Subject: Tracked firefighting robot for our hire fleet

We rent fire equipment to refineries and warehouse brigades. We want a radio-controlled tracked robot with a water monitor, so that crews can attack and scout a fire from a distance. We need 100 a year. Hirers drive them hard and rarely report damage.

It must pass 900 mm doors and 1.4 m pipe racks, flexible aerials aside. Parked with the nozzle up and no hoses on, it may be 1.75 m long. Our tail lift takes 500 kg including an 80 kg operator, so 420 kg is the limit. It should drive at 1 m/s, climb 25° ramps and 120 mm kerbs, and drag charged hoses with a pull of 2.4 kN.

Water comes through two DN65 hoses with GB 12514.3 snap couplings at 10 bar. We want 40 L/s, aimed from 10° below level to 80° up and 80° to each side, at full flow over that whole range. It must also work on one hose. On a stop command, or loss of power or radio, it must stand still and shut the water within 10 s.

The crew needs to look from 1.5 m above the ground, and to carry up to 3 kg of instruments at that height. One charge, from our 48 V chargers, should last 2.5 hours with a quarter of the time spent driving. It works wet and close to flames: electrics to IP65, and it must protect itself from heat while it has water.

Our yard must be able to reach the fuses and change a track with hand tools, leaving the monitor in place.

You are a sheet-metal and machine shop. Please remember that your deburring drum takes nothing longer than 300 mm.

The designer's answer:

**What the jet does to a light vehicle**

At 10 bar, water leaves at up to √(2 × 10⁶/1000) = 44.7 m/s. At 40 kg/s it pushes back with 1.8 kN, and this load governs the layout.

I estimate 372 kg, with the mass centre 295 mm ahead of the last road wheel. The weight holds the nose down with 372 × 9.81 × 0.295 ≈ 1075 N m. The tilt axis is 678 mm up, so a level jet lifts with 1800 × 0.678 = 1220 N m. At −10° it is about 1420 N m. The robot would rear up.

I allow the jet 0.7 of the weight's moment. Stretching the robot by the 190 mm left in the length limit and ballasting it to 420 kg gives 420 × 9.81 × 0.485 = 2000 N m. Full flow at −10° would then lift with 1800 × (0.678 × cos 10° + 0.901 × sin 10°) = 1480 N m, which needs 1480/0.7 = 2110 N m. I therefore throttle the water with a motorised butterfly valve under the deck, guided by a pressure transmitter at the riser. The 30 kg battery lies low and forward, where it helps to hold the nose down.

| Choice | Taken | Rejected, and why |
|---|---|---|
| Low aim | Throttling valve | Longer and heavier: still short at both limits |
| Road wheels | Sprung trailing arms | Rigid axles: one wheel on a stone takes half the weight, 1.8 kN |
| Monitor | Loop that returns the nozzle to both axes | Nozzle offset by 150 mm: 1800 × 0.15 = 270 N m on a 60 N m drive |
| Lookout | Lifting head | Fixed head with its eye at 1.5 m: fouls the 1.4 m racks |
| Suspension fixings | Threads in a 12 mm plate outside the hull | Bolts through the wall: 14 leak paths a side |

**Pulling hoses and climbing**

Each track has a 1.5 kW, 3000 rpm motor with a 32:1 right-angle reducer; with 28:1 both tracks together would pull 2.2 kN, short of the 2.4 kN for the hoses. Twelve sprocket teeth at 59 mm pitch move 708 mm a turn: 94 rpm gives 1.11 m/s. The pitch radius is 113 mm.

| Per track | Value |
|---|---|
| Motor torque at the sprocket | 4.8 × 32 = 154 N m, about 143 after losses |
| Pull, rated / peak | 1.27 / 2.54 kN |
| Brake hold | 8 × 32/0.113 = 2.3 kN |

A 25° ramp asks 372 × 9.81 × sin 25° = 1.54 kN of both tracks together. The sprocket overhangs its bearings, so peak pull loads the outer 6207 with 2.54 × 103.5/46 = 5.7 kN, plus track tension. The shaft has its own bearing housing, which keeps most of this load off the reducer's bearings.

Five road wheels a side stand on arms with spring dampers. Firing low shifts weight to the last pair, so their springs are 74 N/mm against 32 in the middle. The first arm also carries a guide roller, which makes a sloping front for kerbs. A side plate supports the outer ends of the pivot, damper and spacer studs. The idler sits on a 36 mm ram, and a grease gun tensions the track.

**Aiming without fighting the water**

The jet's line crosses the tilt axis and stays in one plane with the pan axis, so its thrust turns neither. Each axis has a 50:1 worm drive after a 150 rpm, 3 N m gear motor: 18°/s, and about 3 × 50 × 0.4 = 60 N m. The 6 kg tilting part needs about 9 N m with its mass 150 mm out. The worm's lead angle is under 5°, so it holds the aim unpowered. A handwheel turns it 7.2° a revolution.

Pressure pushes each swivel apart with 3860 mm² × 1 MPa = 3.9 kN. The 6914 bearing in the cover takes this, and its inner ring bears through the worm wheel's hub and the other bearing's inner ring on a circlip. The circlip's groove has a bearing shoulder 1.3 mm high in aluminium, which sees about 14 MPa.

A sliding sleeve over a fixed baffle changes jet to fog with a 30 mm stroke. Check valves in both inlet branches let the robot run on one hose. Seven spray inserts of 8 L/min above the monitor wet the vehicle with 56 L/min.

**Looking over things**

A 500 N screw actuator lifts the head by 450 mm on a 70 mm square tube in acetal guides. Head, tube, rod and 3 kg of instruments come to less than 12 kg, or 120 N. The screw locks itself.

**How the pieces are made**

At 100 a year I avoid dies for metal; the tyres and the nozzle's bumper need simple rubber moulds. Sheet, bar and plate do most of the work; sand casting is kept for curved waterways that no cutter can reach.

| Pieces | Material | Process and what it asks |
|---|---|---|
| Hull tub, walls, lid | S235, 4 to 6 mm | Laser, brake, weld; a flat rim for the gasket |
| Cover, column, head | DC01, 2 mm; stiffer pieces S235, 3 to 6 mm | Laser, brake, weld; flat facets and straight bends |
| Arms | S235 | 6 mm laser-cut cheeks on turned bosses; seats bored after welding |
| Sprocket | Wear steel, 450 HB | Laser; a bolted ring, so it changes alone |
| Drive shaft, worms | 42CrMo4 | Turned; shaft seats ground |
| Wheels | 6061-T6, natural rubber | Turned; tyres cured into a rim groove |
| Neck, loop, outlet, Y piece | A356 | Sand cast round cores; ends machined |
| Gear housings, plinth | 6061-T6 | Milled; the housings' seats fine-bored |
| Main pipe, riser | Stainless 304 | 76 × 3 tube, welded |
| Nozzle barrel, sleeve | 6061-T6 | Turned, hard-anodised |

Most small sheet parts go through the drum. Longer plates that hands meet, such as the service hatch and the electronics tray, have edge breaks of 0.2 or 0.3 mm and are brushed.

Motors, reducers, dampers, tracks, worm wheels, actuators, main valve, couplings, battery and radios are bought.

**Power and cables**

The 48 V, 60 Ah battery feeds both drivers through 40 A fuses. Converters supply 24 V and 12 V. The 24 V rail needs 9.8 A of the converter's 16.7 A. Cables leave the hull through potted sockets and glands. The monitor's trunk runs in conduit with slack for panning; the head's cable hangs in a loop inside the column.

The stop button opens the contactor and the auxiliary motor relay. The track brakes close by spring, and so does the main valve, in 5 s.

**Building it and keeping it on hire**

The hull is welded and coated first. Drives, running gear, battery and electronics follow, then lid, pipework, mast, cover, head, monitor and inlet.

For a track change, the idler is let back and the outer discs of the idler, guide roller and first road wheel come off. The drive, auxiliary and board fuses lie under a deck lid and a service hatch, which open with mast and monitor in place. The 100 A main fuse is inside the battery's case. The battery leaves through the belly on a jack.

**Check against the brief**

| Target | Result | Verdict |
|---|---|---|
| 900 mm door | 820 mm, nozzle forward | Met |
| 1.75 m long, 1.4 m high | 1.56 m with idler forward; 1.27 m, aerials aside | Met |
| 420 kg | About 372 kg, above my 330 kg budget | Met by estimate; to be weighed |
| 1 m/s | 1.11 m/s | Met |
| 25° ramp | 1.54 of 2.5 kN continuous pull | Pull met without hose drag; clearance of coupled hoses at the ramp's foot to be tested |
| 120 mm kerb | Sloping front | To be tested |
| 2.4 kN hose pull | 2 × 1.27 = 2.54 kN continuous; the controller withholds the peak of 5.1, which could lift the nose | Not shown: only 0.14 kN is left for track drag, on guessed gear losses. A slower gear (35:1 still gives 1.01 m/s) and a controller limit raised by the drag have to be worked out; this drag and wet grip to be tested |
| Two DN65 hoses, or one | Snap couplings, check valves | Met |
| 40 L/s at 10 bar | Mouth of 1020 mm² uses 0.77 MPa, leaving 0.23 for losses: two velocity heads at the 15 m/s of the 58 mm spindle bores | Not shown: five bends, valves and spider may take more. Their losses have to be summed and the mouth widened to suit, then tested |
| Aim −10° to 80°, 80° each side | −15° to 90°, 90° each side | Met |
| Full flow at every aim | Level ground, hoses slack: from 20° up, or 30° when panned beyond 45° | Missed; would 40 × √(0.7 × 1075/1420) = 29 L/s at −10° do for you? |
| Stand still, water shut in 10 s | Spring brakes; tight valve, 5 s. A drip valve under the riser pipe drains it, as a 2 mm hole in the main valve's seat would pass up to 3.1 mm² × 44.7 m/s = 0.14 L/s | Met by rating if a lost radio is noticed within 5 s, a time-out still to be set; hose surge to be tested |
| Eye at 1.5 m | 1.67 m | Met |
| 3 kg of instruments | Less than 120 of 500 N; four M5 threads in the head's roof rails, closed by screws until used. Feet must be bent to the roof's 14° | Met; instruments over 125 mm tall must come off for the 1.4 m racks |
| 2.5 h, 48 V charging | 0.25 × 3.36 + 0.27 = 1.11 kW; battery gives 1.15 | To be tested: converter losses use up most of the margin. Ageing will take more than the rest, so a larger battery has to be worked out. Do your chargers suit LiFePO4, at up to 15 A? |
| IP65 | Gaskets, sealed plugs; motors and actuators outside the hull are ordered to IP65 | To be tested |
| Refineries | Motors, contactor and battery aren't ordered explosion-protected | Open: as drawn it must stay out of zones with explosive gas; do you need it there? |
| Hard use, damage unreported | Sprung wheels, keyed tyres, rubber nozzle bumper | Not shown: fatigue of arms and idler ram has to be worked out, and a check at each return laid down |
| Heat protection | 56 L/min spray at 10 bar, less when throttled, none with the main valve shut, as after a stop | Missed with that valve shut; otherwise to be tested |
| Fuses and track in the yard | Monitor stays on | Met for the track and the other fuses; missed for the 100 A fuse inside the battery, which must stay against shorts at the plug. A quicker one in the battery's lead, under the service hatch, must blow first; its place on the full tray there, and a rating that bears the drives' peaks, have to be worked out |

Trade-offs, and what they still need:

- At level aim the valve holds 6.2 bar, about 31 L/s; at −15° it holds 5 bar. Slopes and hose pull cut this further. The valve is bought without a hand crank, which would bypass the protection. A jet to the side may also slew the robot on wet ground, even at 30° and full flow; a grip test there must set its pressure limit.
- At the inlet the full hose pull would act 408 mm up: 2400 × 0.408 = 980 N m against 1075. It also needs a grip of 0.66, doubtful on wet ground; ballast to 420 kg would bring it to 0.58. Each robot must therefore go out with two hose straps, not in the model yet, which pass the pull to the tow eyes, 215 mm up (2400 × 0.215 = 516 N m); that they keep clear of the tracks in turns is to be tested. A strap may be left off, so the controller reckons the pull from the motors' current and counts it at 408 mm until the robot has backed off. The jet gets only what this leaves of 0.7 of the weight's moment: nothing above 0.7 × 1075/0.408 = 1840 N. Without a strap, a pull of 1075/0.408 = 2630 N lifts the nose, and on dry ground the motors' peak can reach it. The controller therefore also holds both tracks' pull together to the rated 2.54 kN: 2540 × 0.408 = 1036 N m. That is a thin margin, 4% on an estimated weight and less on a ramp. A limit that falls with the slope, and straps that can't be left off, have to be worked out; snagged hoses and ramps are to be tested without straps.
- The spray is fed after the main valve, so a stop near flames also ends the cooling. It must branch off before that valve, through one that opens without power; may its 0.9 L/s run on after a stop? The spray head turns with the monitor, so a way for this branch past the pan swivel, or a new place for the head, has to be worked out. The model below still lacks this branch, the hose straps and the quicker battery fuse, and can't be released without them.
- The drooping couplings touch the ground at about 31° of pitch, and sooner with hoses on. Turning the Y piece up doesn't last, as its swivel is free and the hoses' weight swings it back; a droop of less than the drawn 20° has to be worked out.

design.py (build123d, millimetres) builds the pieces and their assembly, and ends with product, the parts list, where each made piece names the folder of its shop programs. Its other words: bodies: what moves as one, the first standing still; joins: how the copies of a body hold; joints: a tree, each at 0 in the pose drawn; stops: copies that meet at the end of a range; loops: pins that close a linkage; couples: gears, screws, belts and cables; springs: their two ends; order: each copy with the way it comes from, and how far; show: about six seconds of the product at work; yearly: how many are made in a year; spec: the ratings, loads, sizes and flows of such a product; drives: what moves each axis; tools: tool points with their payload; harnesses: wires and cables with their ends, holds and runs, cut to length. Part 1 of 6:

FILE: design.py
"""Tracked firefighting robot: sprung crawler chassis, pan and tilt water monitor, lifting sensor mast.

The nose points to -x and the robot's right is +y; x = 0 lies under the middle road wheel.
"""
import math
from collections import defaultdict, namedtuple
from contextlib import contextmanager
from functools import cache

from build123d import *


LEFT, RIGHT = -1, 1
SIDES = {LEFT: "left", RIGHT: "right"}

# Tracks and wheels; places are (x, z)
TRACK_W, TRACK_Y, TRACK_PITCH, TRACK_BAND, CLEAT_H, LUG_H, LUG_W, LUG_Y = 150, 335, 59, 14, 11, 20, 10, 23
SPROCKET, SPROCKET_TEETH, SPROCKET_ROOT_D, SPROCKET_TIP_D, SPROCKET_T = (510, 214), 12, 214, 240, 12
RING_BOLTS_D, HUB_BOLTS_D, HOUSING_BOLTS_D, DRIVE_BOLTS = 138, 94, 110, 6
WHEEL_D, IDLER_D, ROLLER_D, TYRE_T = 126, 156, 88, 10
DISC_IN, DISC_DISH, DISC_OUT = 29, 59, 65  # faces of a disc, from the track's middle
WHEEL_HUB, GUIDE_HUB, WHEEL_NUT, GUIDE_NUT, WHEEL_BOSS_D = 22, 19, 34, 40, 27
WHEEL_CAP_BOLTS_D, ROLLER_CAP_BOLTS_D, CAP_T = 52, 42, 4
TYRE_KEY, TYRE_KEY_H = (41, 53), 3  # a groove in the rim that the rubber fills
WHEEL_Z = TRACK_BAND + CLEAT_H + WHEEL_D / 2
WHEELS = [(k * 172, WHEEL_Z) for k in (-1, 0, 1, 2)]
FRONT_WHEEL, GUIDE_ROLLER, IDLER = (-315, 98), (-429, 165), (-468, 320)
TOP_ROLLERS, EAR_W = [(-179, 382), (154, 382)], 48

# Suspension
ARM_WHEEL, ARM_EYE = (99, -158), (66, -79)  # from the arm's pivot
FRONT_PIVOT, ROCKER_EYE, ROCKER_KNEE = (-385, 240), (42, -90), (6, -90)
CHEEK_T, CHEEK_GAP, BOSS_D, WHEEL_HUB_D, GUIDE_HUB_D = 6, 15, 30, 58, 42
DAMPER_L, DAMPER_LEAN, SPRING_FROM, SPRING_TO = 133, 12.5, 41, 117
DAMPER_D, SPRING_D, SPRING_SPIGOT = 24, 44, 29
Coil = namedtuple("Coil", "wire turns free")
ARM_SPRING, REAR_SPRING = Coil(5.5, 5, 86), Coil(6.5, 4.5, 81)  # 32 and 74 N/mm; the last arm bears the jet's reaction
FRONT_SPRING = Coil(7, 3.5, 80)  # 138 N/mm; the rocker's way is short, and it bears kerbs and the track's pull
FRONT_STROKE, ARM_STROKE, REAR_STROKE = 7.5, 27, 21  # on their stops the first tyre is 2 from the second, and the last hub 14 from the sprocket's teeth
SPACERS = [(-257, 281), (-78, 296), (100, 296), (281, 296)]
PIVOTS = [FRONT_PIVOT] + [(x - ARM_WHEEL[0], z - ARM_WHEEL[1]) for x, z in WHEELS]
BLOCK_FROM, BLOCK_TO, BLOCK_H, GREASE_VALVE = 88, 230, 52, (178, 0)  # behind the idler
RAM_D, RAM_PIN, RAM_END, RAM_BACK, RAM_FORWARD = 36, 152, 200, 9, 14
RAM_SEAL, WIPER_D, WIPER_W, DOG_D, DOG_TIP = 99, 44, 5, 12, 10.5
BLOCK_SCREWS = [(99, 0), (126, -17), (126, 17), (202, -17), (202, 17)]
BLOCK_DOWELS = [(108, 0), (198, 0)]

# Hull
HULL_Y, WALL_T, TUB_T, INNER_T, SIDE_Y, SIDE_T = 232, 5, 4, 12, 384, 6
INNER_Y, TUB_Y = HULL_Y + INNER_T, HULL_Y - WALL_T
HULL_FRONT, HULL_REAR, FLOOR_Z, HULL_TOP = -458, 596, 129, 336
RIM_FRONT, RIM_REAR, RIM_W, RIM_T, LID_T = -466, 569, 30, 8, 6
GASKET_T, GASKET_GAP = 4, 2.5  # sponge gaskets are squeezed onto steel distance rings
LID_Z = HULL_TOP + RIM_T + GASKET_GAP
LID_TOP = LID_Z + LID_T
LID_SCREWS = [(-449 + 143 * k, s * (HULL_Y - RIM_W / 2)) for k in range(8) for s in SIDES]
LID_SCREWS += [(x, y) for x in (RIM_FRONT + RIM_W / 2, RIM_REAR - RIM_W / 2 - 3) for y in (-108, 0, 108)]
Hatch = namedtuple("Hatch", "at length width along across")  # along, across: screws on each side
BATTERY_HATCH, HATCH_RIM = Hatch((-172, 0), 318, 428, 3, 4), 24
SERVICE_HATCH, SERVICE_RIM = [(57, -40), (57, -138), (133, -210), (343, -210), (436, -104), (436, -40)], 22  # corners
SERVICE_PITCH, HATCH_BOSS_D, HATCH_BOSS_ROOM = 95, 10, 24  # rim and lid gasket are scalloped round the outer bosses and their welds
BELLY_Z = FLOOR_Z - TUB_T - GASKET_GAP
DRIVE_RATIO, REDUCER_W, REDUCER_NOSE, MOTOR_INSET, MOTOR_L = 32, 120, 85, 60, 150
REDUCER_H, MOTOR_H, REDUCER_SCREWS_D, REST_Y, REST_T = 130, 110, 104, 150, 6

# Cover: corners of its inner face on the right side
SKIN = 2
EDGE_BREAK, ROOT_BREAK = 0.3, 0.2  # on long sheets that a hand meets, and less where the edge is a corner weld's root; small pieces are tumbled
NOSE_X, TAIL_X, SKIRT_Z = -473, 576, 348
NOSE_SHOULDER, WAIST_LOW, WAIST_HIGH, TAIL_SHOULDER = (NOSE_X, INNER_Y, 470), (150, INNER_Y, 502), (165, INNER_Y, 527), (TAIL_X, INNER_Y, 464)
NOSE_DECK, DECK_PEAK, DECK_KNEE, TAIL_DECK_Y = (NOSE_X, 124, 495), (55, 140, 560), (-345, 524), 100
# The cover touches the hull only with its tail plate and with two feet, whose holes let it lie 3 off each way
COVER_SCREWS, COVER_PLAY, FRAME_T, FRAME_W = [(-422, s * 165) for s in SIDES], 4, 5, 14
HOOK_Y, HOOK_T, HOOK_DROP = 70, 4, 8
LAMP_Y, LAMP_Z, NOSE_EYE_Y, NOSE_PANEL_T = 190, 428, 64, 12
NOSE_SCREWS = [(s * y, 378) for s in SIDES for y in (83, 120)]
TAIL_LUG_Y, TAIL_LUG_T, TAIL_SCREWS = 108, TAIL_X - RIM_REAR + 1, [(s * 17, 376) for s in SIDES]
STOP_BUTTON, REAR_LAMP, ANTENNA, STUB_ANTENNA, DECK_SOCKET = (462, -160), (475, 150), (525, 205), (405, -200), (-52, -52)
ANTENNA_RAKE = 3
LEDGE_W, LEDGE_T, LID_CREASE_X, LID_CORNER = 16, 5, 450, (345, 230)  # the deck lid takes in the left shoulder up to these

# Waterway
PIPE_D, PIPE_WALL, PIPE_Z, PIPE_END, RISER_R = 76, 3, 408, 600, 95
VALVE_X, VALVE_L, VALVE_W, VALVE_FLANGE_T, VALVE_SOCKET, VALVE_BOLTS_D = 10, 40, 100, 12, 6, 112  # the main valve
DRIP_AT, DRIP_BOSS_D, DRIP_BOSS_TO = 40, 16, 43  # the riser pipe's drip valve: its place behind the elbow, and its boss's end from the pipe's axis
ADAPTER_X, ADAPTER_L, Y_PIECE_X, Y_FLAT, Y_BRANCH, Y_SPLAY, Y_DROOP = 586, 132, 812, 30, 90, 35, 20
Y_OUTSIDE, Y_INSIDE = (96, 80), (82, 66)  # diameters of the ball and of a branch
PAN_X, PLINTH_L, PLINTH_W, PLINTH_R, PLINTH_SLOPE, PLINTH_TOP = -212, 196, 186, 20, 14, 560
FLANGE_D, FLANGE_T, FLANGE_BOLTS_D = 185, 20, 145  # DN65 PN16 with four tapped holes
PLINTH_Z = PIPE_Z + RISER_R + FLANGE_T
STAND_Y, STAND_T, SADDLE_X, SADDLE_T = 66, 6, 470, 3
STAND_SCREWS = [(PAN_X + x, s * (STAND_Y + 34)) for x in (-100, 0, 100) for s in SIDES]
SADDLE_SCREWS = [(SADDLE_X + 34, s * 50) for s in SIDES]
G_2_5, G_2_5_PITCH, G_HALF, G_HALF_PITCH = 75.18, 2.309, 20.96, 1.814  # pipe threads G2 1/2 and G1/2
R_QUARTER, R_EIGHTH = (13.16, 1.337), (9.73, 0.907)  # diameter and pitch of the pipe threads R1/4 and R1/8
SEAM_WALL, SEAM_BEVEL, SEAM_L = 5, 3, 4  # butt welds have a V over a spigot, which lines them up and backs the root

# Monitor: the pan link's frame has its origin on the floor under the pan axis
PAN, ELEVATION, PAN_LIMIT, TILT_LIMITS = 11, 53, 90, (-15, 90)
# The jet pushes with 180 N for each bar, and the robot's weight holds its nose down with 1075 N m about the last road wheel, less on a ramp.
# The controller throttles the main valve until the pressure transmitter shows what keeps the jet under 0.7 of that, for the aim and the slope
# that encoders and inclinometer give, and for the hose pull that the motors' current gives: unpulled on level ground 5 bar at the lowest aim, and all of JET_BAR over the first of HIGH_AIM, or over the second
# when panned more than 45 degrees. It lowers the nozzle only after the pressure, and holds both tracks' pull together to 2540 N. Stop button, lost power, radio or reading shut the valve by its spring.
JET_BAR, JET_NEWTONS, HIGH_AIM = 10, 1800, (20, 30)
PAN_SWIVEL_Z, LOOP_TOP, NECK_R, LOOP_R, LOOP_OUT, LOOP_SEAM, OUTLET_R = 645, 816, 66, 72, 230, 92, 55
TILT_X, TILT_Z, TILT_SWIVEL_Y, TILT_WORM_RISE, CAST_BORE, CAST_FILLET = -155, 678, 85, 40, 62, 4
LOOP_BOSS_Z, LOOP_BOSS_OUT, LOOP_BOSS_R, CAST_WALL = 62, 29, 12.5, (PIPE_D - CAST_BORE) / 2
LOOP_SPAN = math.hypot(TILT_X, LOOP_TOP - TILT_Z)
LOOP_SLOPE = math.degrees(math.atan2(LOOP_TOP - TILT_Z, -TILT_X))
SWIVEL_D, SWIVEL_H, SWIVEL_COVER_T, SWIVEL_BOLTS_D, SWIVEL_BOLT_ANGLES = 130, 46, 6, 118, (55, 125, 225, 315)
MODULE, WHEEL_TEETH, WHEEL_FACE, WORM_D, WORM_L, WORM_NECK_D, BACKLASH = 2, 50, 16, 24, 44, 17, 0.3
WORM_X, WORM_Z, WORM_LEAD = (MODULE * WHEEL_TEETH + WORM_D) / 2, SWIVEL_H / 2, math.pi * MODULE
LEAD_ANGLE = math.degrees(math.atan(MODULE / WORM_D))
BARREL_FROM, BARREL_TO, BARREL_OUT, BARREL_R, GEARHEAD, WORM_END = -60, 72, 92, 10, 50, 160
GEARHEAD_SCREWS = [(a * 17, b * 17) for a in SIDES for b in SIDES]
BARREL_SCREWS = [(12, WORM_Z), (48, WORM_Z)]
SPRAY_Y, SPRAY_Z, SPRAY_BOSS_D = -66, 868, 34
BOX_L, BOX_W, BOX_H, BOX_WALL, BOX_AT, BOX_LEAN, BOX_BRACKET_T = 176, 116, 56, 4, (48, 124, 768), 15, 5
BOX_LID_SCREWS = [(a * (BOX_L / 2 - 6), b * (BOX_W / 2 - 6)) for a in SIDES for b in SIDES]
BOX_SCREWS, BOX_AERIAL, BOX_PANEL = [(8, -38), (8, -8)], (-18, 40), (128, 34, 9)
BOX_GLANDS = {"trunk": (70, 12), "nozzle": (70, -24), "valve": (-70, -30), "tilt": (-70, 0), "pan": (-70, 30)}
NODE_L, NODE_W = 104, 100
NODE_HOLES = [(a * (NODE_L / 2 - 5), b * (NODE_W / 2 - 5)) for a in SIDES for b in SIDES] + [(-4, 0)]
NODE_SOCKETS = {  # family, place, turn and the nets of its pins
    "trunk": ("Mini-Fit", (16, 12), 90, "TRUNK_24V GND CANH CANL TRUNK_12V CAM_GND VIDEO4 CAM_GND"),
    "pan": ("JST XH", (-26, 28), -90, "PAN_M1 PAN_M2 +3V3 GND PAN_A PAN_B"),
    "tilt": ("JST XH", (-26, 0), -90, "TILT_M1 TILT_M2 +3V3 GND TILT_A TILT_B"),
    "nozzle": ("JST XH", (25, -24), 90, "SLEEVE_M1 SLEEVE_M2 +3V3 GND SLEEVE_POT TRUNK_12V CAM_GND VIDEO4"),
    "valve": ("JST XH", (-24, -29), -90, "VALVE_24V VALVE"),
}

# Nozzle: along the jet, from the tilt axis
NOZZLE_PLATE, NOZZLE_ROOT, NOZZLE_MOUTH, NOZZLE_TIP = 68, 74, 305, 332
NOZZLE_THREAD, STUB_SEAL, SPIDER_AT, SPIDER_T = 96, 105, 110, 12
SLEEVE_FROM, FORK_AT, BUMPER_FROM, SLEEVE_TO, SLEEVE_STROKE = 170, 228, 255, 308, 30
SLEEVE_DRIVE, NOZZLE_CAMERA = (-52, 48), (-88, 0)

# Mast: about its own axis
MAST_X, MAST_Y, COLUMN_FRONT, COLUMN_REAR, COLUMN_Y, COLUMN_TOP = 240, 135, -87, 88, 68, 1082
FOOT_T, COLUMN_CAP_T, COLLAR_T, GUIDE_X, GUIDE_Z, GUIDE_T = 6, 6, 10, -4, 962, 20
FOOT_SCREWS = [(x, s * 50) for x in (-110, 106) for s in SIDES]
COLLAR_SCREWS = [(a * 47, b * 47) for a in SIDES for b in SIDES]
LIFT_TUBE, LIFT_WALL, LIFT_FROM, LIFT_STROKE, LIFT_EYE_Z = 70, 3, 480, 450, 376
HEAD_Z, BELLY_T, RAIL_T, PLUG_H, LIFT_PIN = 1102, 3, 6, 45, 31
HEAD_X, HEAD_SIDE_X, HEAD_Y, HEAD_FACE_Y, HEAD_CHINE, HEAD_EAVES, HEAD_H, HEAD_EYE = 100, 70, 113, 58, 46, 152, 166, 122
CHIN_Y, CHIN_H, BROW_Z = 41, 74, 84
CHIN_X = HEAD_X + (HEAD_FACE_Y - CHIN_Y) * (HEAD_X - HEAD_SIDE_X) / (HEAD_Y - HEAD_FACE_Y)
HEAD_SCREWS = [(22, 0), (-22, 0), (0, 22), (0, -22)]
ROOF_SCREWS, RAIL_W = [(x, 0) for x in (-45, -20, 20, 45)], 24  # instruments are screwed on in place of the inner two
GAS_X, HEAD_PORT, HEAD_PORT_D = -63, (23, -21), 24  # the port passes the head's three plugs one after the other
PLUG_NOTCH, PLUG_CLAMP, TUBE_CLAMP = (9, -11), (16, -32), (-11, LIFT_FROM + 10 - HEAD_Z)  # the notch's corner, and the screws of two cable clamps
POST_Y, POST_W, POST_H, POST_T, TIE_H = 63, 86, 410, 4, 5
POST_CLAMPS = [(23, POST_H - down) for down in (280, 155, 30)] + [(59, POST_H - 30)]  # screws
CLAMP_W, CLAMP_WALL, CLAMP_T, CLAMP_REACH = 10, 2, 1.6, 8  # a cable clamp's width, cushioned band, lug, and its screw from the cable's side
CLAMP_TAP, STUD_FLANGE = 8, 1  # a clamp's blind thread, and the flange of its weld stud in the column
BEACON, MAST_LAMP_Z, MAST_SENSOR_Z = (50, 580), 654, 1035
PANEL_FROM, PANEL_TO, PANEL_W, PANEL_LAP = 550, 1080, 132, 20
PANEL_SCREWS = [(s * 56, PANEL_FROM + 15 + 125 * k) for s in SIDES for k in range(5)]

# Electrics in the hull
BATTERY_X, BATTERY_L, BATTERY_W, BATTERY_H, BOSS_H, MOUNT_H, TRAY_T = BATTERY_HATCH.at[0], 250, 320, 190, 12, 15, 4
MAT_T = 3
STRAP_SCREWS = [(BATTERY_X + a * 70, b * (BATTERY_W / 2 + 17)) for a in SIDES for b in SIDES]
TRAY_MOUNTS = [(8, -80), (8, 80), (482, -75), (482, 75)]
TRAY_TOP = FLOOR_Z + BOSS_H + MOUNT_H + TRAY_T
BOARD_AT, BOARD_L, BOARD_W, STANDOFF_H = (151, -125), 150, 120, 8
BOARD_HOLES = [(a * (BOARD_L / 2 - 5), b * (BOARD_W / 2 - 5)) for a in (-1, 0, 1) for b in (-1, 0, 1) if (a or b) and a + b > -2]
BOARD_SOCKETS = {  # family, place, turn and the nets of its pins; like the screws, all lie under the service hatch
    "24 V": ("Mega-Fit", (63, -20), 90, "+24V GND"),
    "12 V": ("Micro-Fit", (64, 16), 90, "IN_12V GND"),
    "trunk": ("Mini-Fit", (-62, 36), 90, NODE_SOCKETS["trunk"][3]),
    "coil": ("JST XH", (56, 42), 0, "STOP COIL"),
    "start": ("JST PH", (66, 35), 90, "START GND AUX_24V GND"),
    "left driver": ("JST XH", (-20, 43), 0, "CANH CANL GND"),
    "right driver": ("JST XH", (-20, 52), 0, "CANH CANL GND"),
    "data": ("JST XH", (-28, -26), 0, "DATA_12V GND RADIO_TX RADIO_RX SPEAKER GND"),
    "video": ("JST XH", (-48, 52), 0, "VIDEO_12V GND VIDEO1 VIDEO2 VIDEO3 VIDEO4 AUDIO CAM_GND"),
    "nose": ("JST XH", (-47, 0), 90, "LAMP_24V LAMPS NOSE_12V GND RANGE NOSE_12V GND AUDIO SPEAKER NOSE_12V CAM_GND VIDEO1"),
    "tail": ("Micro-Fit", (52, -51), 0, "STOP_FEED STOP AUX_24V WARN"),
    "lift": ("JST XH", (18, 52), 0, "LIFT_M1 LIFT_M2 +3V3 GND LIFT_POT"),
    "column": ("JST XH", (44, 52), 0, "AUX_24V BEACON AUX_24V WARN SENSOR_12V GND HEAT"),
    "head": ("JST PH", (-42, 42), 0, "HEAD_12V GND CANH CANL CAM_GND VIDEO2 CAM_GND VIDEO3"),
    "pressure": ("JST PH", (-60, 6), 90, "SENSOR_12V GND PRESSURE"),
    "main valve": ("JST VH", (14, -51), 0, "MAIN_24V GND THROTTLE"),
}
INLET_PEGS = [(3.2, s * 6.2) for s in SIDES]  # of the Mega-Fit socket
BRIDGES, BRIDGE_Y, BRIDGE_EAR, BRIDGE_H, LANE = [(200, 33), (319, 0)], 74, 87, 95, 14
BRIDGE_SCREWS = [(x, y + s * BRIDGE_EAR) for x, y in BRIDGES for s in SIDES]
UNITS = {  # length, width, height, places on the tray
    "Motor driver": (136, 86, 45, [(92, -8), (122, 150)]),
    "Data radio": (44, 80, 24, [(8, -150)]),
    "Video radio": (44, 80, 24, [(8, 150)]),
    "Converter 24 V": (70, 74, 40, [(262, -18)]),
    "Converter 12 V": (70, 74, 32, [(262, 64)]),
    "Drive fuses": (60, 44, 30, [(372, -84)]),
    "Auxiliary fuse": (56, 30, 26, [(270, -84)]),
    "Minus bar": (70, 30, 26, [(376, 44)]),
    "Contactor": (54, 54, 58, [(456, 0)]),
}
CONVERTER_SOCKETS = {"out": (-22, 0, "XT60"), "plus": (22, 10, "ferrule"), "minus": (22, -10, "ferrule")}
UNIT_SOCKETS, SOCKET_H = {  # on top of each unit
    "Motor driver": {"supply": (58, 0, "ferrule"), "brake": (38, 0, "JST XH 2"), "encoder": (18, 0, "JST XH 9"), "phases": (-8, 0, "ferrule"), "CAN": (-50, 0, "JST XH 3")},
    "Data radio": {"link": (0, 22, "JST XH 6"), "data": (-10, -22, "SMA"), "stub": (10, -22, "SMA")},
    "Video radio": {"link": (0, -18, "JST XH 8"), "video": (0, 22, "SMA")},
    "Converter 24 V": CONVERTER_SOCKETS,
    "Converter 12 V": CONVERTER_SOCKETS,
    "Drive fuses": {"in": (20, 0, "ferrule"), "left": (-14, -12, "ferrule"), "right": (-14, 12, "ferrule")},
    "Auxiliary fuse": {"in": (18, 0, "ferrule"), "24 V": (-18, -7, "ferrule"), "12 V": (-18, 7, "ferrule")},
    "Minus bar": {name: (14 * k, 0, "ferrule") for k, name in enumerate(("24 V", "12 V", "in", "left", "right"), -2)},
    "Contactor": {"in": (18, 0, "ferrule"), "auxiliary": (-18, 0, "ferrule"), "drives": (0, -18, "ferrule"), "coil": (-19, 17, "JST XH 2")},
}, 5

# Standard parts
PITCH = {3: 0.5, 4: 0.7, 5: 0.8, 6: 1, 8: 1.25, 10: 1.5, 12: 1.75, 16: 2}
CAP_HEAD = {3: (5.5, 2.5), 4: (7, 3), 5: (8.5, 4), 6: (10, 5), 8: (13, 6), 10: (16, 8), 12: (18, 10), 16: (24, 14)}  # across, key
BUTTON_HEAD = {4: (7.6, 2.2, 2.5), 5: (9.5, 2.75, 3), 6: (10.5, 3.3, 4)}  # across, height, key
LOCK_NUT = {4: (7, 3.2, 5), 5: (8, 4.7, 6.2), 6: (10, 5.2, 7), 8: (13, 6.8, 9.2), 12: (18, 10.8, 14.4), 16: (24, 14.8, 19.6)}  # flats, hexagon, height
WASHER = {10: (10.5, 20, 2), 12: (13, 24, 2.5), 16: (17, 30, 3)}  # bore, outside, thickness
WIDE_WASHER = (8.4, 23, 4)
SEALING_WASHER = {3: (3.6, 7.5, 1), 5: (5.7, 10, 1), 6: (6.7, 11, 1), 8: (8.7, 14, 1), 12: (12.7, 19, 1.5)}
RING_D = {4: 7, 5: 8, 6: 12}  # outside of a distance ring, by its screw
SEAT_GRIP = 0.02  # of a housing on a bearing's outer ring, N7
FACE_GROOVE, HOUSING_GROOVE = (87.4, 94, 0, 1.9), (124, 130.6, 0, 1.9)  # for O-rings 88 and 124 x 2.5
BEARINGS = {6204: (20, 28.6, 47, 14), 6002: (15, 20.4, 32, 9), 6201: (12, 18.4, 32, 10), 6207: (35, 47, 72, 17), 6914: (70, 80, 100, 16)}

STEEL, SHEET_STEEL, C45, ALLOY_STEEL, TURNING_STEEL = "mild steel S235", "steel DC01", "steel C45", "alloy steel 42CrMo4", "free-cutting steel 11SMnPb30"
STAINLESS, ALU, ALU_SHEET, ALU_CAST = "stainless steel 304", "aluminium 6061-T6", "aluminium 5052-H32", "aluminium A356"
SPONGE = "foam"  # closed-cell silicone sponge
YELLOW, BLACK, GRAPHITE, ZINC, RUBBER = "#f5a812 paint", "#1e1f22 paint", "#2a2c30 paint", "zinc steel", "black rubber"
ANODISED, LENS = "#26282c anodised", "#101216 plastic"
UP, DOWN, FORE, AFT = Vector(0, 0, 1), Vector(0, 0, -1), Vector(-1, 0, 0), Vector(1, 0, 0)
INNER_FACE, OUTER_FACE = 0, -1  # of a folded sheet
STANDING = (Align.CENTER, Align.CENTER, Align.MIN)
PIECES = {}


# ---------------------------------------------------------------- Features

def made(name, material, finish, **more):
    """Enters a made piece in the parts list."""
    def enter(maker):
        PIECES[name] = {"folder": maker.__name__.removeprefix("make_"), "material": material, "finish": finish, **more}
        return cache(maker)
    return enter


def bought(name, sold_as, finish, grams, **more):
    """Enters a bought piece in the parts list."""
    def enter(maker):
        PIECES[name] = {"bought": sold_as, "finish": finish, "grams": grams, **more}
        return cache(maker)
    return enter


def thread(male, d, start, end, pitch=None):
    """A thread between two points, or between two heights on the z axis."""
    start, end = (list(p) if isinstance(p, tuple) else [0, 0, p] for p in (start, end))
    return {"male": male, "d": d, "pitch": pitch or PITCH[d], "from": start, "to": end}


def polar(radius, degrees, about=(0, 0)):
    return about[0] + radius * math.cos(math.radians(degrees)), about[1] + radius * math.sin(math.radians(degrees))


def bolt_circle(d, count, start=0):
    return [polar(d / 2, start + 360 * k / count) for k in range(count)]


def shifted(points, by):
    return [(a + by[0], b + by[1]) for a, b in points]


def level(z):
    return Plane.XY.offset(z)


def steps(start, *lengths):
    """The (diameter, z) corners of a stepped round, from each step's (diameter, end)."""
    corners = []
    for d, end in lengths:
        corners += [(d, start), (d, end)]
        start = end
    return corners


def turned(outside, bore=(), edge=0.5):
    """Revolves an outside and a bore of (diameter, z) corners about z; square outer edges are chamfered."""
    bore = bore or [(0, outside[0][1]), (0, outside[-1][1])]
    corners = [Vector(d / 2, z) for d, z in [*outside, *reversed(bore)]]
    corners = [b for a, b in zip(corners[-1:] + corners, corners) if a != b]
    square = [b for a, b, c in zip(corners[-1:] + corners, corners, corners[1:] + corners)
              if b.X > 0 and (b - a).cross(c - b).Z > 0 and abs((b - a).dot(c - b)) < 1e-6 and min((b - a).length, (c - b).length) > 2 * edge]
    with BuildSketch(Plane.XZ) as section:
        Polygon(*corners, align=None)
        if edge and square:
            chamfer([v for v in section.vertices() if Vector(v) in square], edge)
    revolve(section.sketch, Axis.Z)


def rod(d, start, end, at=((0, 0),), plane=Plane.XY, mode=Mode.ADD):
    """Rounds between two heights over a plane."""
    with Locations(*[plane.location * Pos(x, y, min(start, end)) for x, y in at]):
        Cylinder(d / 2, abs(end - start), align=STANDING, mode=mode)


def drilled(d, start, end, at=((0, 0),), plane=Plane.XY):
    rod(d, start, end, at, plane, Mode.SUBTRACT)


def tapped(d, start, end, at=((0, 0),), plane=Plane.XY):
    """Blind threads; the core hole runs three pitches further."""
    drilled(d, start, end, at, plane)
    drilled(round(d - PITCH[d] + 0.01, 1), start, end + math.copysign(3 * PITCH[d], end - start), at, plane)


def block(x, y, z, radius=0, mode=Mode.ADD):
    """A block between two values on each axis, with rounded upright edges."""
    with BuildSketch(level(z[0])) as plan:
        with Locations((sum(x) / 2, sum(y) / 2)):
            Rectangle(x[1] - x[0], y[1] - y[0])
        if radius:
            fillet(plan.vertices(), radius)
    extrude(plan.sketch, z[1] - z[0], mode=mode)


def about(size, middle=0):
    return middle - size / 2, middle + size / 2


def prism(flats, start, end, sides=6, mode=Mode.ADD):
    with BuildSketch(level(start)) as section:
        RegularPolygon(flats / 2, sides, major_radius=False)
    extrude(section.sketch, end - start, mode=mode)


def groove(inner_d, outer_d, start, end):
    with BuildSketch(level(start)) as ring:
        Circle(outer_d / 2)
        Circle(inner_d / 2, mode=Mode.SUBTRACT)
    extrude(ring.sketch, end - start, mode=Mode.SUBTRACT)


def discs(d, at, mode=Mode.ADD):
    with Locations(*at):
        Circle(d / 2, mode=mode)


def holes(d, at=((0, 0),)):
    discs(d, at, Mode.SUBTRACT)


def link(a, b, width, mode=Mode.ADD):
    """A round-ended bar in a sketch, from centre to centre."""
    SlotCenterPoint((Vector(a) + Vector(b)) / 2, b, width, mode=mode)


def outline(*corners, mode=Mode.ADD):
    """A polygon in a sketch, whichever way round its corners run."""
    area = sum(a[0] * b[1] - a[1] * b[0] for a, b in zip(corners, corners[1:] + corners))
    Polygon(*(corners if area > 0 else corners[::-1]), align=None, mode=mode)


def facet_plane(facet, x=None, y=None, z=None):
    """The plane of a facet, facing up, with its origin where two coordinates say."""
    a, b, c = (Vector(p) for p in facet[:3])
    normal = (b - a).cross(c - a).normalized()
    normal *= math.copysign(1, normal.Z)
    start, way = Vector(*(v or 0 for v in (x, y, z))), Vector(*(float(v is None) for v in (x, y, z)))
    return Plane(start + way * ((a - start).dot(normal) / way.dot(normal)), AFT - normal * normal.X, normal)


def handed(points, side):
    return [(x, side * y, z) for x, y, z in points]


class Sheet:
    """Folded sheet metal. Each facet after the first is bent from an earlier one with which it shares two corners.

    The metal lies on the side `out` of the first facet; `cuts` is a solid that is taken out of the facets.
    """

    def __init__(self, facets, thickness, out, cuts=None, radius=None):
        self.thickness, self.radius, self.bends = thickness, radius or thickness, []
        facets = [[Vector(p) for p in facet] for facet in facets]
        self.faces = [Face(Wire.make_polygon(facet)) for facet in facets]
        first = self.faces[0].normal_at()
        self.normals = [first * math.copysign(1, first.dot(Vector(out)))]
        for child in range(1, len(facets)):
            parent = next(k for k in range(child) if sum(p in facets[k] for p in facets[child]) == 2)
            self.bend(parent, child, *[p for p in facets[child] if p in facets[parent]])
        if cuts:
            self.faces = [(face - cuts).faces().sort_by(SortBy.AREA)[-1] for face in self.faces]

    def bend(self, parent, child, a, b):
        """Sets both facets back from their common edge to where its radius begins."""
        along, normal = (b - a).normalized(), self.normals[parent]
        ways = [self.faces[k].center() - a for k in (parent, child)]
        ways = [(way - along * way.dot(along)).normalized() for way in ways]
        angle, hinge = (-ways[0]).get_angle(ways[1]), ways[1].cross(ways[0]).normalized()
        rising = ways[1].dot(normal) > 0
        radius = self.radius + self.thickness * rising
        setback, spans = radius * math.tan(math.radians(angle / 2)), []
        for k, way in zip((parent, child), ways):
            self.faces[k] = self.faces[k].split(Plane(a + way * setback, z_dir=way)).faces()[0]
            spans.append([(Vector(v) - a).dot(along) for v in self.faces[k].vertices() if abs((Vector(v) - a).dot(way) - setback) < 1e-4])
        ends = [a + ways[0] * setback + along * s for s in (max(map(min, spans)), min(map(max, spans)))]
        self.normals.append(normal.rotate(Axis((0, 0, 0), hinge), angle))
        self.bends.append({"parent": parent, "child": child, "ends": ends, "onward": -ways[0], "angle": angle, "rising": rising,
                           "axis": Axis(ends[0] + normal * (radius if rising else -radius), hinge)})


def cut_edges(*flats):
    """The outlines and openings of flat faces, without their round holes."""
    return [edge for flat in flats for edge in flat.edges() if not edge.is_closed]


def break_edges(size=EDGE_BREAK):
    """Breaks the cut edges on both faces of a flat plate."""
    chamfer(cut_edges(*faces().filter_by(Plane.XY)), size)


def facet_plate(sheet, k, brushed):
    """One facet of a Sheet; the cut edges of its brushed faces are broken, and those in line with a bend stay whole."""
    bends = [Edge.make_line(*(bend["axis"].position + bend["axis"].direction * far for far in about(3000))) for bend in sheet.bends if k in (bend["parent"], bend["child"])]
    with BuildPart(mode=Mode.PRIVATE) as plate:
        extrude(sheet.faces[k], sheet.thickness, dir=sheet.normals[k])
        if brushed:
            flats = plate.faces().sort_by(Axis((0, 0, 0), sheet.normals[k]))
            chamfer([edge for side in brushed for edge in cut_edges(flats[side])
                     if all(bend.distance_to(edge @ 0.5) > sheet.radius + sheet.thickness + 0.05 for bend in bends)], EDGE_BREAK)
    return plate.part


def folded(sheet, brushed=()):
    """The solid of a Sheet: a plate for each facet and a revolved radius for each bend."""
    with BuildPart() as part:
        add(facet_plate(sheet, 0, brushed))
        for bend in sheet.bends:
            (a, b), across = bend["ends"], sheet.normals[bend["parent"]] * sheet.thickness
            revolve(Face(Wire.make_polygon([a, b, b + across, a + across])), bend["axis"], bend["angle"])
            add(facet_plate(sheet, bend["child"], brushed))
    return part.part


# ---------------------------------------------------------------- Standard parts

@cache
def make_cap_screw(d, length):
    head, key = CAP_HEAD[d]
    with BuildPart() as part:
        turned([*steps(-length, (d, 0), (head, 0.9 * d)), (head - 0.2 * d, d)], edge=0)
        prism(key, 0.45 * d, d, mode=Mode.SUBTRACT)
    return part.part


@cache
def make_button_screw(d, length):
    head, height, key = BUTTON_HEAD[d]
    with BuildPart() as part:
        turned([*steps(-length, (d, 0), (head, 0.15 * height)), (0.85 * head, 0.55 * height), (0.5 * head, height)], edge=0)
        prism(key, 0.3 * height, height, mode=Mode.SUBTRACT)
    return part.part


@cache
def make_set_screw(d, length):
    with BuildPart() as part:
        turned(steps(-length, (d, 0)))
        prism(d / 2, -d / 2, 0, mode=Mode.SUBTRACT)
    return part.part


@cache
def make_lock_nut(d):
    flats, hexagon, height = LOCK_NUT[d]
    with BuildPart() as part:
        prism(flats, 0, hexagon)
        turned([(0.94 * flats, hexagon), (0.8 * flats, height)])
        drilled(d, 0, height)
    return part.part


@cache
def make_thin_nut(d, flats, height):
    with BuildPart() as part:
        prism(flats, 0, height)
        drilled(d, 0, height)
    return part.part


@cache
def make_ring(bore, outside, thickness):
    with BuildPart() as part:
        rod(outside, 0, thickness)
        drilled(bore, 0, thickness)
    return part.part


@cache
def make_dowel(d, length):
    with BuildPart() as part:
        turned(steps(0, (d, length)), edge=0.1 * d)
    return part.part


@cache
def make_spring_pin(d, length):
    """Slotted pin ISO 8752 as it sits in its hole; free, it is 0.6 larger."""
    with BuildPart() as part:
        turned(steps(0, (d + 0.04, length)), steps(0, (0.6 * d, length)))
        block((0, d), about(1), (0, length), mode=Mode.SUBTRACT)
    return part.part


@cache
def make_key(width, height, length):
    """Parallel key DIN 6885 A along z, standing on the plane x = 0."""
    with BuildPart() as part:
        with BuildSketch(Plane.YZ):
            SlotOverall(length, width, rotation=90)
        extrude(amount=height)
    return part.part


def keyseat(floor, middle, width, length):
    with BuildSketch(Plane.YZ.offset(floor)) as seat:
        with Locations((0, middle)):
            SlotOverall(length, width, rotation=90)
    extrude(seat.sketch, width, mode=Mode.SUBTRACT)


@cache
def make_inner_ring(number):
    bore, race, _, width = BEARINGS[number]
    with BuildPart() as part:
        turned(steps(0, (race, width)), steps(0, (bore, width)), edge=0.3)
    return part.part


@cache
def make_outer_ring(number):
    _, race, outside, width = BEARINGS[number]
    with BuildPart() as part:
        turned(steps(0, (outside, width)), steps(0, (race + 0.1, width)), edge=0.3)
    return part.part


@cache
def make_o_ring(bore, cord):
    with BuildPart() as part:
        Torus((bore + cord) / 2, cord / 2)
    return part.part


@cache
def make_circlip(groove_d, outside, thickness, gap):
    with BuildPart() as part:
        with BuildSketch():
            Circle(outside / 2)
            holes(groove_d)
            Rectangle(outside, gap, align=(Align.MIN, Align.CENTER), mode=Mode.SUBTRACT)
        extrude(amount=thickness)
    return part.part


# ---------------------------------------------------------------- Hull

DAMPER_FEET = shifted([ROCKER_EYE], FRONT_PIVOT) + shifted(PIVOTS[1:], ARM_EYE)
DAMPER_HEADS = [polar(DAMPER_L, 90 - DAMPER_LEAN, foot) for foot in DAMPER_FEET]
REDUCER_SCREWS = [polar(REDUCER_SCREWS_D / 2, a) for a in (30, 150, 210, 330)]  # hold the gear motor while the bearing housing is off
REAR_FITTINGS, TOW_EYES = {"Charging socket": (-62, 255), "Main switch": (0, 255), "Power button": (82, 255)}, [(-190, 215), (190, 215)]
BREATHERS = [(-125, 255), (45, 255)]
LID_GLANDS = {"data": (470, -170), "stub": (428, -180), "video": (470, 170)}  # the aerials' plugs pass them once they are opened
LID_SOCKETS = {  # place and pins
    "nose": ((10, -190), 12), "trunk": ((10, 80), 8), "pressure": ((-25, 125), 4), "tail": ((452, -128), 4), "main valve": ((70, -190), 3),
    "head": ((MAST_X + 24, MAST_Y + 46), 8), "lift": ((MAST_X - 52, MAST_Y - 48), 5), "column": ((MAST_X + 68, MAST_Y - 48), 12)}
TRUNK_THREAD = 20
LID_BOSSES = STAND_SCREWS + SADDLE_SCREWS + shifted(FOOT_SCREWS, (MAST_X, MAST_Y)) + COVER_SCREWS


def hatch_screws(hatch):
    xs, ys = ([middle + (size - HATCH_RIM) * (k / (count - 1) - 0.5) for k in range(count)]
              for middle, size, count in zip(hatch.at, (hatch.length, hatch.width), (hatch.along, hatch.across)))
    return [(x, y) for x in xs for y in ys if x in (xs[0], xs[-1]) or y in (ys[0], ys[-1])]


def hatch_opening(hatch, mode=Mode.SUBTRACT):
    with Locations(hatch.at):
        RectangleRounded(hatch.length - 2 * HATCH_RIM, hatch.width - 2 * HATCH_RIM, 12, mode=mode)


def hatch_plate(hatch, thickness, hole, framed=False):
    """A hatch, or the frame or gasket round its opening."""
    with BuildPart() as part:
        with BuildSketch():
            with Locations(hatch.at):
                RectangleRounded(hatch.length, hatch.width, HATCH_RIM / 2)
            holes(hole, hatch_screws(hatch))
            if framed:
                hatch_opening(hatch)
        extrude(amount=thickness)
    return part.part


def service_plan(inset, radius=0):
    with BuildSketch(mode=Mode.PRIVATE) as plan:
        outline(*SERVICE_HATCH)
        if inset:
            offset(amount=-inset, kind=Kind.INTERSECTION)
        if radius:
            fillet(plan.vertices(), radius)
    return plan.sketch


SERVICE_SCREWS = sorted({(round(p.X), round(p.Y)) for edge in service_plan(SERVICE_RIM / 2).edges()
                         for spans in [round(edge.length / SERVICE_PITCH)] for p in (edge @ (k / spans) for k in range(spans + 1))})


def hull_tub_sheet():
    profile = [(HULL_FRONT, HULL_TOP), (HULL_FRONT, 268), (-338, FLOOR_Z), (558, FLOOR_Z), (HULL_REAR, 167), (HULL_REAR, 298), (561, 333)]
    facets = [[(a, -TUB_Y, b), (a, TUB_Y, b), (c, TUB_Y, d), (c, -TUB_Y, d)] for (a, b), (c, d) in zip(profile, profile[1:])]
    with BuildPart() as cuts:
        rod(22.4, HULL_REAR - 5, HULL_REAR + 5, REAR_FITTINGS.values(), Plane.YZ)
        rod(16.4, HULL_REAR - 5, HULL_REAR + 5, BREATHERS, Plane.YZ)
        rod(13, HULL_REAR - 5, HULL_REAR + 5, TOW_EYES, Plane.YZ)
        with BuildSketch(level(FLOOR_Z)):
            hatch_opening(BATTERY_HATCH, Mode.ADD)
            discs(7, hatch_screws(BATTERY_HATCH))
        extrude(amount=1, both=True)
    return Sheet([facets[k] for k in (2, 1, 0, 3, 4, 5)], TUB_T, DOWN, cuts.part, radius=5)


@made("Hull tub", STEEL, BLACK)
def make_hull_tub():
    with BuildPart() as part:
        add(folded(hull_tub_sheet()))
        underside = part.faces().sort_by(Axis.Z)[0]
        chamfer([edge for opening in underside.inner_wires() for edge in opening.edges() if not edge.is_closed], EDGE_BREAK)  # round the battery's way
    return part.part


@made("Hull wall", STEEL, BLACK)
def make_hull_wall():
    with BuildPart() as part:
        with BuildSketch():
            outline((RIM_FRONT, HULL_TOP), (RIM_FRONT, 265), (-342, FLOOR_Z - 8), (561, FLOOR_Z - 8), (HULL_REAR + 8, 164), (HULL_REAR + 8, 301), (RIM_REAR, HULL_TOP))
            holes(84.4, [SPROCKET])
            holes(9, shifted(bolt_circle(HOUSING_BOLTS_D, DRIVE_BOLTS), SPROCKET))
            holes(7, shifted(REDUCER_SCREWS, SPROCKET))
        extrude(amount=WALL_T)
        break_edges()
    return part.part


@made("Inner plate", STEEL, BLACK)
def make_inner_plate():
    """Welded to the hull's wall, so that no thread of the suspension pierces the hull."""
    with BuildPart() as part:
        with BuildSketch() as plan:
            outline((-408, 220), (364, 220), (364, HULL_TOP - 2), (-408, HULL_TOP - 2))
            for x, z in TOP_ROLLERS:
                link((x, 300), (x, z), EAR_W)
            fillet(plan.vertices().filter_by_position(Axis.Y, 0, HULL_TOP), 5)
            holes(12, PIVOTS + DAMPER_HEADS + SPACERS + TOP_ROLLERS)
            holes(10, shifted(BLOCK_DOWELS, IDLER))
        extrude(amount=INNER_T)
        break_edges()
    return part.part


def hull_plan(inset):
    with Locations(((RIM_FRONT + RIM_REAR) / 2, 0)):
        RectangleRounded(RIM_REAR - RIM_FRONT - 2 * inset, 2 * (HULL_Y - inset), 3 + inset / 3, mode=Mode.SUBTRACT if inset == RIM_W else Mode.ADD)


@made("Hull rim", STEEL, BLACK)
def make_hull_rim():
    with BuildPart() as part:
        with BuildSketch():
            hull_plan(0)
            hull_plan(RIM_W)
            holes(6, LID_SCREWS)
            holes(HATCH_BOSS_ROOM, SERVICE_SCREWS)
        extrude(amount=RIM_T)
        break_edges()
    return part.part


@made("Lid gasket", SPONGE, RUBBER)
def make_lid_gasket():
    with BuildPart() as part:
        with BuildSketch():
            hull_plan(1)
            hull_plan(RIM_W)
            holes(RING_D[6] + 0.4, LID_SCREWS)
            holes(HATCH_BOSS_ROOM, SERVICE_SCREWS)
        extrude(amount=GASKET_T)
    return part.part


@made("Hull lid", STEEL, BLACK)
def make_hull_lid():
    with BuildPart() as part:
        with BuildSketch():
            hull_plan(1)
            holes(7, LID_SCREWS)
            holes(14.4, LID_BOSSES)
            holes(16, [*LID_GLANDS.values(), *(at for at, _ in LID_SOCKETS.values())])
            holes(TRUNK_THREAD, [LID_SOCKETS["trunk"][0]])
            add(service_plan(SERVICE_RIM, 8), mode=Mode.SUBTRACT)
            holes(HATCH_BOSS_D + 0.3, SERVICE_SCREWS)
        extrude(amount=LID_T)
        break_edges()
    return part.part


@made("Lid boss", STEEL, BLACK)
def make_lid_boss():
    """Welded all round under the lid; its thread is blind."""
    with BuildPart() as part:
        turned(steps(-24, (22, -LID_T), (14, 0)))
        tapped(8, 0, -15)
    return part.part


@bought("Breather", "membrane breather and relief plug M16 x 1.5, IP68", "stainless steel", 18, material=STAINLESS, threads=[thread(True, 16, 0, -8, 1.5)])
def make_breather():
    with BuildPart() as part:
        turned(steps(-8, (16, 1), (18, 11)))
        prism(19, 0, 5)
    return part.part


@made("Hatch boss", STEEL, BLACK)
def make_hatch_boss():
    """Welded all round under the lid. It stands proud as the gasket's stop and its thread is blind, so the hatch needs no rings or washers."""
    with BuildPart() as part:
        turned(steps(-17, (16, -LID_T), (HATCH_BOSS_D, GASKET_GAP)))
        tapped(6, GASKET_GAP, GASKET_GAP - 12)
    return part.part


@made("Service hatch", ALU_SHEET, BLACK)
def make_service_hatch():
    """Lies under the deck lid and lifts straight out with its gasket. Below it are the controller board, the fuses and the handle of the battery's plug."""
    with BuildPart() as part:
        with BuildSketch():
            add(service_plan(0, SERVICE_RIM / 2))
            holes(7, SERVICE_SCREWS)
        extrude(amount=LID_T)
        break_edges()
    return part.part


@made("Service gasket", SPONGE, RUBBER)
def make_service_gasket():
    with BuildPart() as part:
        with BuildSketch():
            add(service_plan(0, SERVICE_RIM / 2))
            add(service_plan(SERVICE_RIM, 8), mode=Mode.SUBTRACT)
            holes(HATCH_BOSS_D + 0.6, SERVICE_SCREWS)
        extrude(amount=GASKET_T)
    return part.part


@made("Battery hatch", STEEL, BLACK)
def make_battery_hatch():
    """Carries the battery, which is charged in place. To renew it, the robot is driven onto ramps, and the hatch is lowered on a trolley jack."""
    with BuildPart() as part:
        add(hatch_plate(BATTERY_HATCH, TUB_T, 7))
        break_edges()
    return part.part


@made("Battery gasket", SPONGE, RUBBER)
def make_battery_gasket():
    return hatch_plate(BATTERY_HATCH, GASKET_T, RING_D[6] + 0.4, framed=True)


@made("Floor frame", STEEL, BLACK)
def make_floor_frame():
    with BuildPart() as part:
        add(hatch_plate(BATTERY_HATCH, RIM_T, 6, framed=True))
        break_edges()
    return part.part


@made("Tail lug", STEEL, BLACK)
def make_tail_lug():
    """Welded to the lid's rear edge; takes two screws of the tail plate."""
    with BuildPart() as part:
        with BuildSketch():
            with Locations((0, LID_Z + 21)):
                RectangleRounded(60, 42, 4)
            holes(6, TAIL_SCREWS)
        extrude(amount=TAIL_LUG_T)
    return part.part


@made("Floor boss", STEEL, BLACK)
def make_floor_boss():
    with BuildPart() as part:
        turned(steps(0, (20, BOSS_H)))
        drilled(6, 0, BOSS_H)
    return part.part


@made("Motor rest", STEEL, BLACK)
def make_motor_rest():
    """Welded to the floor. The gear motor is lowered onto it and pushed to the wall; its screws then lift it 0.3."""
    case, motor = (SPROCKET[1] - height / 2 - 0.3 - FLOOR_Z for height in (REDUCER_H, MOTOR_H))
    with BuildPart() as part:
        with BuildSketch() as plan:
            outline((-210, 0), (25, 0), (25, case), (-75, case), (-90, motor), (-210, motor))
            fillet(plan.vertices().filter_by_position(Axis.Y, 1, motor), 4)
        extrude(amount=REST_T)
    return part.part


@made("Tow boss", STEEL, BLACK)
def make_tow_boss():
    with BuildPart() as part:
        turned(steps(0, (44, 15)))
        drilled(12, 0, 15)
    return part.part


@bought("Tow eye", "eye bolt DIN 580 M12, stainless", "stainless steel", 180, material=STAINLESS, threads=[thread(True, 12, 0, -20)])
def make_tow_eye():
    with BuildPart() as part:
        turned([*steps(-20, (12, 0), (30, 4)), (18, 12)], edge=0)
        with Locations((0, 0, 28)):
            Torus(21, 6, rotation=(90, 0, 0))
    return part.part


# ---------------------------------------------------------------- Track drive; z runs outward from the hull's wall

SPROCKET_IN = TRACK_Y - HULL_Y - SPROCKET_T / 2
SPROCKET_OUT, CARRIER_T = SPROCKET_IN + SPROCKET_T, 8
DRIVE_BEARINGS, DRIVE_SEAL, HUB_FROM, HUB_TAPER, HUB_KEYWAY, END_PLATE_T = (-9, 37), 55, 71, 1 / 10, 20.3, 8
DRIVE_KEYS = [(11, -53, 70), (12, 93, 36)]  # floor, middle and length
MOTOR_SCREWS, BRAKE_SCREWS = bolt_circle(130, 4, 45), bolt_circle(80, 3, 90)
REDUCER_INPUT = Plane((-REDUCER_NOSE, 0, -WALL_T - MOTOR_INSET), (0, 1, 0), (-1, 0, 0))
REDUCER, DRIVE_MOTOR = "right-angle reducer gearbox 32:1, 300 N m, bore 32", "brushless servo motor 48 V 1500 W 3000 rpm 4.8 N m with encoder and Hall sensors"
DRIVE_BRAKE = "spring-applied brake 48 V 20 W 8 N m, keyed hub, bore 20"


@made("Bearing housing", C45, ZINC)
def make_bearing_housing():
    with BuildPart() as part:
        turned(steps(-9, (83.96, 0), (136, 12), (88, 68)), steps(-9, (72 - SEAT_GRIP, 54), (62, 65), (44, 68)))
        groove(*HOUSING_GROOVE)
        drilled(9, 0, 12, bolt_circle(HOUSING_BOLTS_D, DRIVE_BOLTS))
        drilled(12, 0, 4, REDUCER_SCREWS)
    return part.part


def hub_seat(end):
    """The taper that hub and shaft share; the end screw's 26 kN make it grip 300 N m without the key."""
    return [(35.01, HUB_FROM), (35.01 - HUB_TAPER * (end - HUB_FROM), end)]


@made("Drive shaft", ALLOY_STEEL, "steel")
def make_drive_shaft():
    end = SPROCKET_OUT + CARRIER_T - 1
    with BuildPart() as part:
        turned([(29, -95), *steps(-93.5, (31.98, -9), (35.01, 8), (42, 37), (35.01, HUB_FROM)), *hub_seat(end - 1), (28.6, end)])
        tapped(12, end, end - 24)
        for floor, middle, length in DRIVE_KEYS:
            keyseat(floor, middle, 10, length)
    return part.part


@bought("Shaft seal", "double-lip shaft seal 35 x 62 x 10 NBR", RUBBER, 25, material="rubber NBR")
def make_shaft_seal():
    with BuildPart() as part:
        turned(steps(0, (62.2, 10)), steps(0, (54, 6), (35, 10)))
    return part.part

@made("Sprocket hub", C45, BLACK)
def make_sprocket_hub():
    end = SPROCKET_OUT + CARRIER_T
    with BuildPart() as part:
        turned(steps(HUB_FROM, (56, SPROCKET_IN), (118, SPROCKET_OUT), (50, end)), hub_seat(end))
        block((0, HUB_KEYWAY), about(10), (HUB_FROM, end), mode=Mode.SUBTRACT)
        drilled(10, SPROCKET_IN, SPROCKET_OUT, bolt_circle(HUB_BOLTS_D, DRIVE_BOLTS, 30))
    return part.part


@made("Sprocket carrier", STEEL, GRAPHITE)
def make_sprocket_carrier():
    with BuildPart() as part:
        with BuildSketch():
            Circle(80)
            holes(50.3)
            holes(10.5, bolt_circle(HUB_BOLTS_D, DRIVE_BOLTS, 30))
            holes(8.5, bolt_circle(RING_BOLTS_D, DRIVE_BOLTS))
        extrude(amount=CARRIER_T)
    return part.part


@made("Sprocket", "wear steel 450 HB", GRAPHITE)
def make_sprocket():
    root, tip = SPROCKET_ROOT_D / 2, SPROCKET_TIP_D / 2
    with BuildPart() as part:
        with BuildSketch() as plan:
            Circle(root)
            with PolarLocations(0, SPROCKET_TEETH):
                outline((root - 3, -14), (tip, -6), (tip, 6), (root - 3, 14))
            fillet(plan.vertices(), 4)
            holes(118.4)
            holes(22, bolt_circle(180, DRIVE_BOLTS, 30))
            holes(8, bolt_circle(RING_BOLTS_D, DRIVE_BOLTS))
        extrude(amount=SPROCKET_T)
    return part.part


@made("Shaft end plate", STEEL, GRAPHITE)
def make_shaft_end_plate():
    with BuildPart() as part:
        rod(46, 0, END_PLATE_T)
        drilled(13, 0, END_PLATE_T)
    return part.part


@bought("Reducer case", REDUCER, "#8d949b paint", 6200, material=ALU_CAST,
        threads=[thread(False, 8, (*p, -WALL_T), (*p, -WALL_T - 18)) for p in bolt_circle(HOUSING_BOLTS_D, DRIVE_BOLTS)]
        + [thread(False, 6, (*p, -WALL_T), (*p, -WALL_T - 14)) for p in REDUCER_SCREWS]
        + [thread(False, 8, *(tuple(REDUCER_INPUT.from_local_coords((*p, z))) for z in (0, -16))) for p in MOTOR_SCREWS])
def make_reducer_case():
    back = -WALL_T - REDUCER_W
    with BuildPart() as part:
        block(about(REDUCER_H), about(REDUCER_H), (back, -WALL_T), 28)
        with BuildSketch(REDUCER_INPUT):
            RectangleRounded(MOTOR_H, MOTOR_H, 8)
        extrude(amount=-40)
        drilled(84, -9, 0)
        drilled(60, -11, 0)
        drilled(50.1, back, 0)
        drilled(82.2, *about(30.2, -WALL_T - MOTOR_INSET))
        drilled(8, -WALL_T - 18, 0, bolt_circle(HOUSING_BOLTS_D, DRIVE_BOLTS))
        drilled(6, -WALL_T - 14, 0, REDUCER_SCREWS)
        drilled(95, -4, 0, plane=REDUCER_INPUT)
        drilled(32.1, -44, 0, plane=REDUCER_INPUT)
        drilled(8, -16, 0, MOTOR_SCREWS, REDUCER_INPUT)
    return part.part


@bought("Reducer output", REDUCER, "steel", 1700, material=ALLOY_STEEL)
def make_reducer_output():
    back, wheel = -WALL_T - REDUCER_W, about(30, -WALL_T - MOTOR_INSET)
    with BuildPart() as part:
        turned(steps(back, (50, wheel[0]), (81.8, wheel[1]), (50, -11)), steps(back, (32, -11)))
        block((0, 19.3), about(10), (back, -11), mode=Mode.SUBTRACT)
    return part.part


@bought("Reducer input", REDUCER, "steel", 150, material=ALLOY_STEEL)
def make_reducer_input():
    with BuildPart() as part:
        turned(steps(-43.9, (32, -6)), steps(-43.9, (19, -6)))
        block((0, 12.3), about(6), (-44, -6), mode=Mode.SUBTRACT)
    return part.part


@bought("Drive motor stator", DRIVE_MOTOR, BLACK, 4600, threads=[thread(False, 5, (*p, MOTOR_L), (*p, MOTOR_L - 12)) for p in BRAKE_SCREWS])
def make_drive_motor_stator():
    with BuildPart() as part:
        block(about(MOTOR_H), about(MOTOR_H), (0, 12), 8)
        with BuildSketch(level(12)) as frame:
            Rectangle(MOTOR_H, MOTOR_H)
            chamfer(frame.vertices(), 30)
        extrude(amount=MOTOR_L - 12)
        rod(94.96, -3, 0)
        drilled(20.1, -3, MOTOR_L)
        drilled(67, 20, MOTOR_L - 22)
        drilled(9, 0, 12, MOTOR_SCREWS)
        drilled(5, MOTOR_L - 12, MOTOR_L, BRAKE_SCREWS)
    return part.part


@bought("Drive motor rotor", DRIVE_MOTOR, "steel", 2200)
def make_drive_motor_rotor():
    with BuildPart() as part:
        turned(steps(-40, (18.98, -4), (20, 20.1), (66, MOTOR_L - 22.1), (20, MOTOR_L + 25)))
        block((0, 12), about(6), (-36, -10))
        block((0, 12.5), about(6), (MOTOR_L + 3, MOTOR_L + 23))
    return part.part


@bought("Drive brake", DRIVE_BRAKE, "steel", 1150)
def make_drive_brake():
    with BuildPart() as part:
        turned(steps(0, (96, 10), (92, 14), (96, 40)), steps(0, (34.2, 7.9), (68, 14.1), (34.2, 40)), edge=1)
        drilled(5.5, 0, 40, BRAKE_SCREWS)
    return part.part


@bought("Brake disc", DRIVE_BRAKE, "steel", 150)
def make_brake_disc():
    with BuildPart() as part:
        turned(steps(2, (34, 8), (66, 14), (34, 24)), steps(2, (20.02, 24)))
        block((0, 12.8), about(6), (2, 24), mode=Mode.SUBTRACT)
    return part.part


CORD_DEPTH = SPROCKET_TEETH * TRACK_PITCH / math.tau - SPROCKET_ROOT_D / 2
TRACK_WHEELS = [(SPROCKET, SPROCKET_ROOT_D), *((p, ROLLER_D) for p in TOP_ROLLERS[::-1]), (IDLER, IDLER_D), (GUIDE_ROLLER, ROLLER_D),
                (FRONT_WHEEL, WHEEL_D), (WHEELS[0], WHEEL_D), (WHEELS[-1], WHEEL_D)]


def track_line(depth):
    """The straights and arcs at a depth under the track's inner face, from the back of the sprocket up and round."""
    edges, arrives = [], 0
    for (a, da), (b, db) in zip(TRACK_WHEELS, TRACK_WHEELS[1:] + TRACK_WHEELS):
        leaves = math.degrees(math.atan2(b[1] - a[1], b[0] - a[0]) - math.acos((da - db) / 2 / math.dist(a, b))) % 360
        edges.append(Edge.make_three_point_arc(*(polar(da / 2 + depth, turn, a) for turn in (arrives, (arrives + leaves) / 2, leaves))))
        edges.append(Edge.make_line(polar(da / 2 + depth, leaves, a), polar(db / 2 + depth, leaves, b)))
        arrives = leaves
    return edges + [Edge.make_three_point_arc(*(polar(SPROCKET_ROOT_D / 2 + depth, turn, SPROCKET) for turn in (arrives, arrives / 2 + 180, 360)))]


def track_links(phase):
    """A place on the cord line for each pitch: x runs along the track and y inward."""
    edges = track_line(CORD_DEPTH)
    length = sum(edge.length for edge in edges)
    count, places = round(length / TRACK_PITCH), []
    for k in range(count):
        run, n = (k + phase) * length / count, 0
        while run > edges[n].length:
            run, n = run - edges[n].length, n + 1
        places.append(Plane(edges[n] @ (run / edges[n].length), edges[n] % (run / edges[n].length), UP).location)
    return places
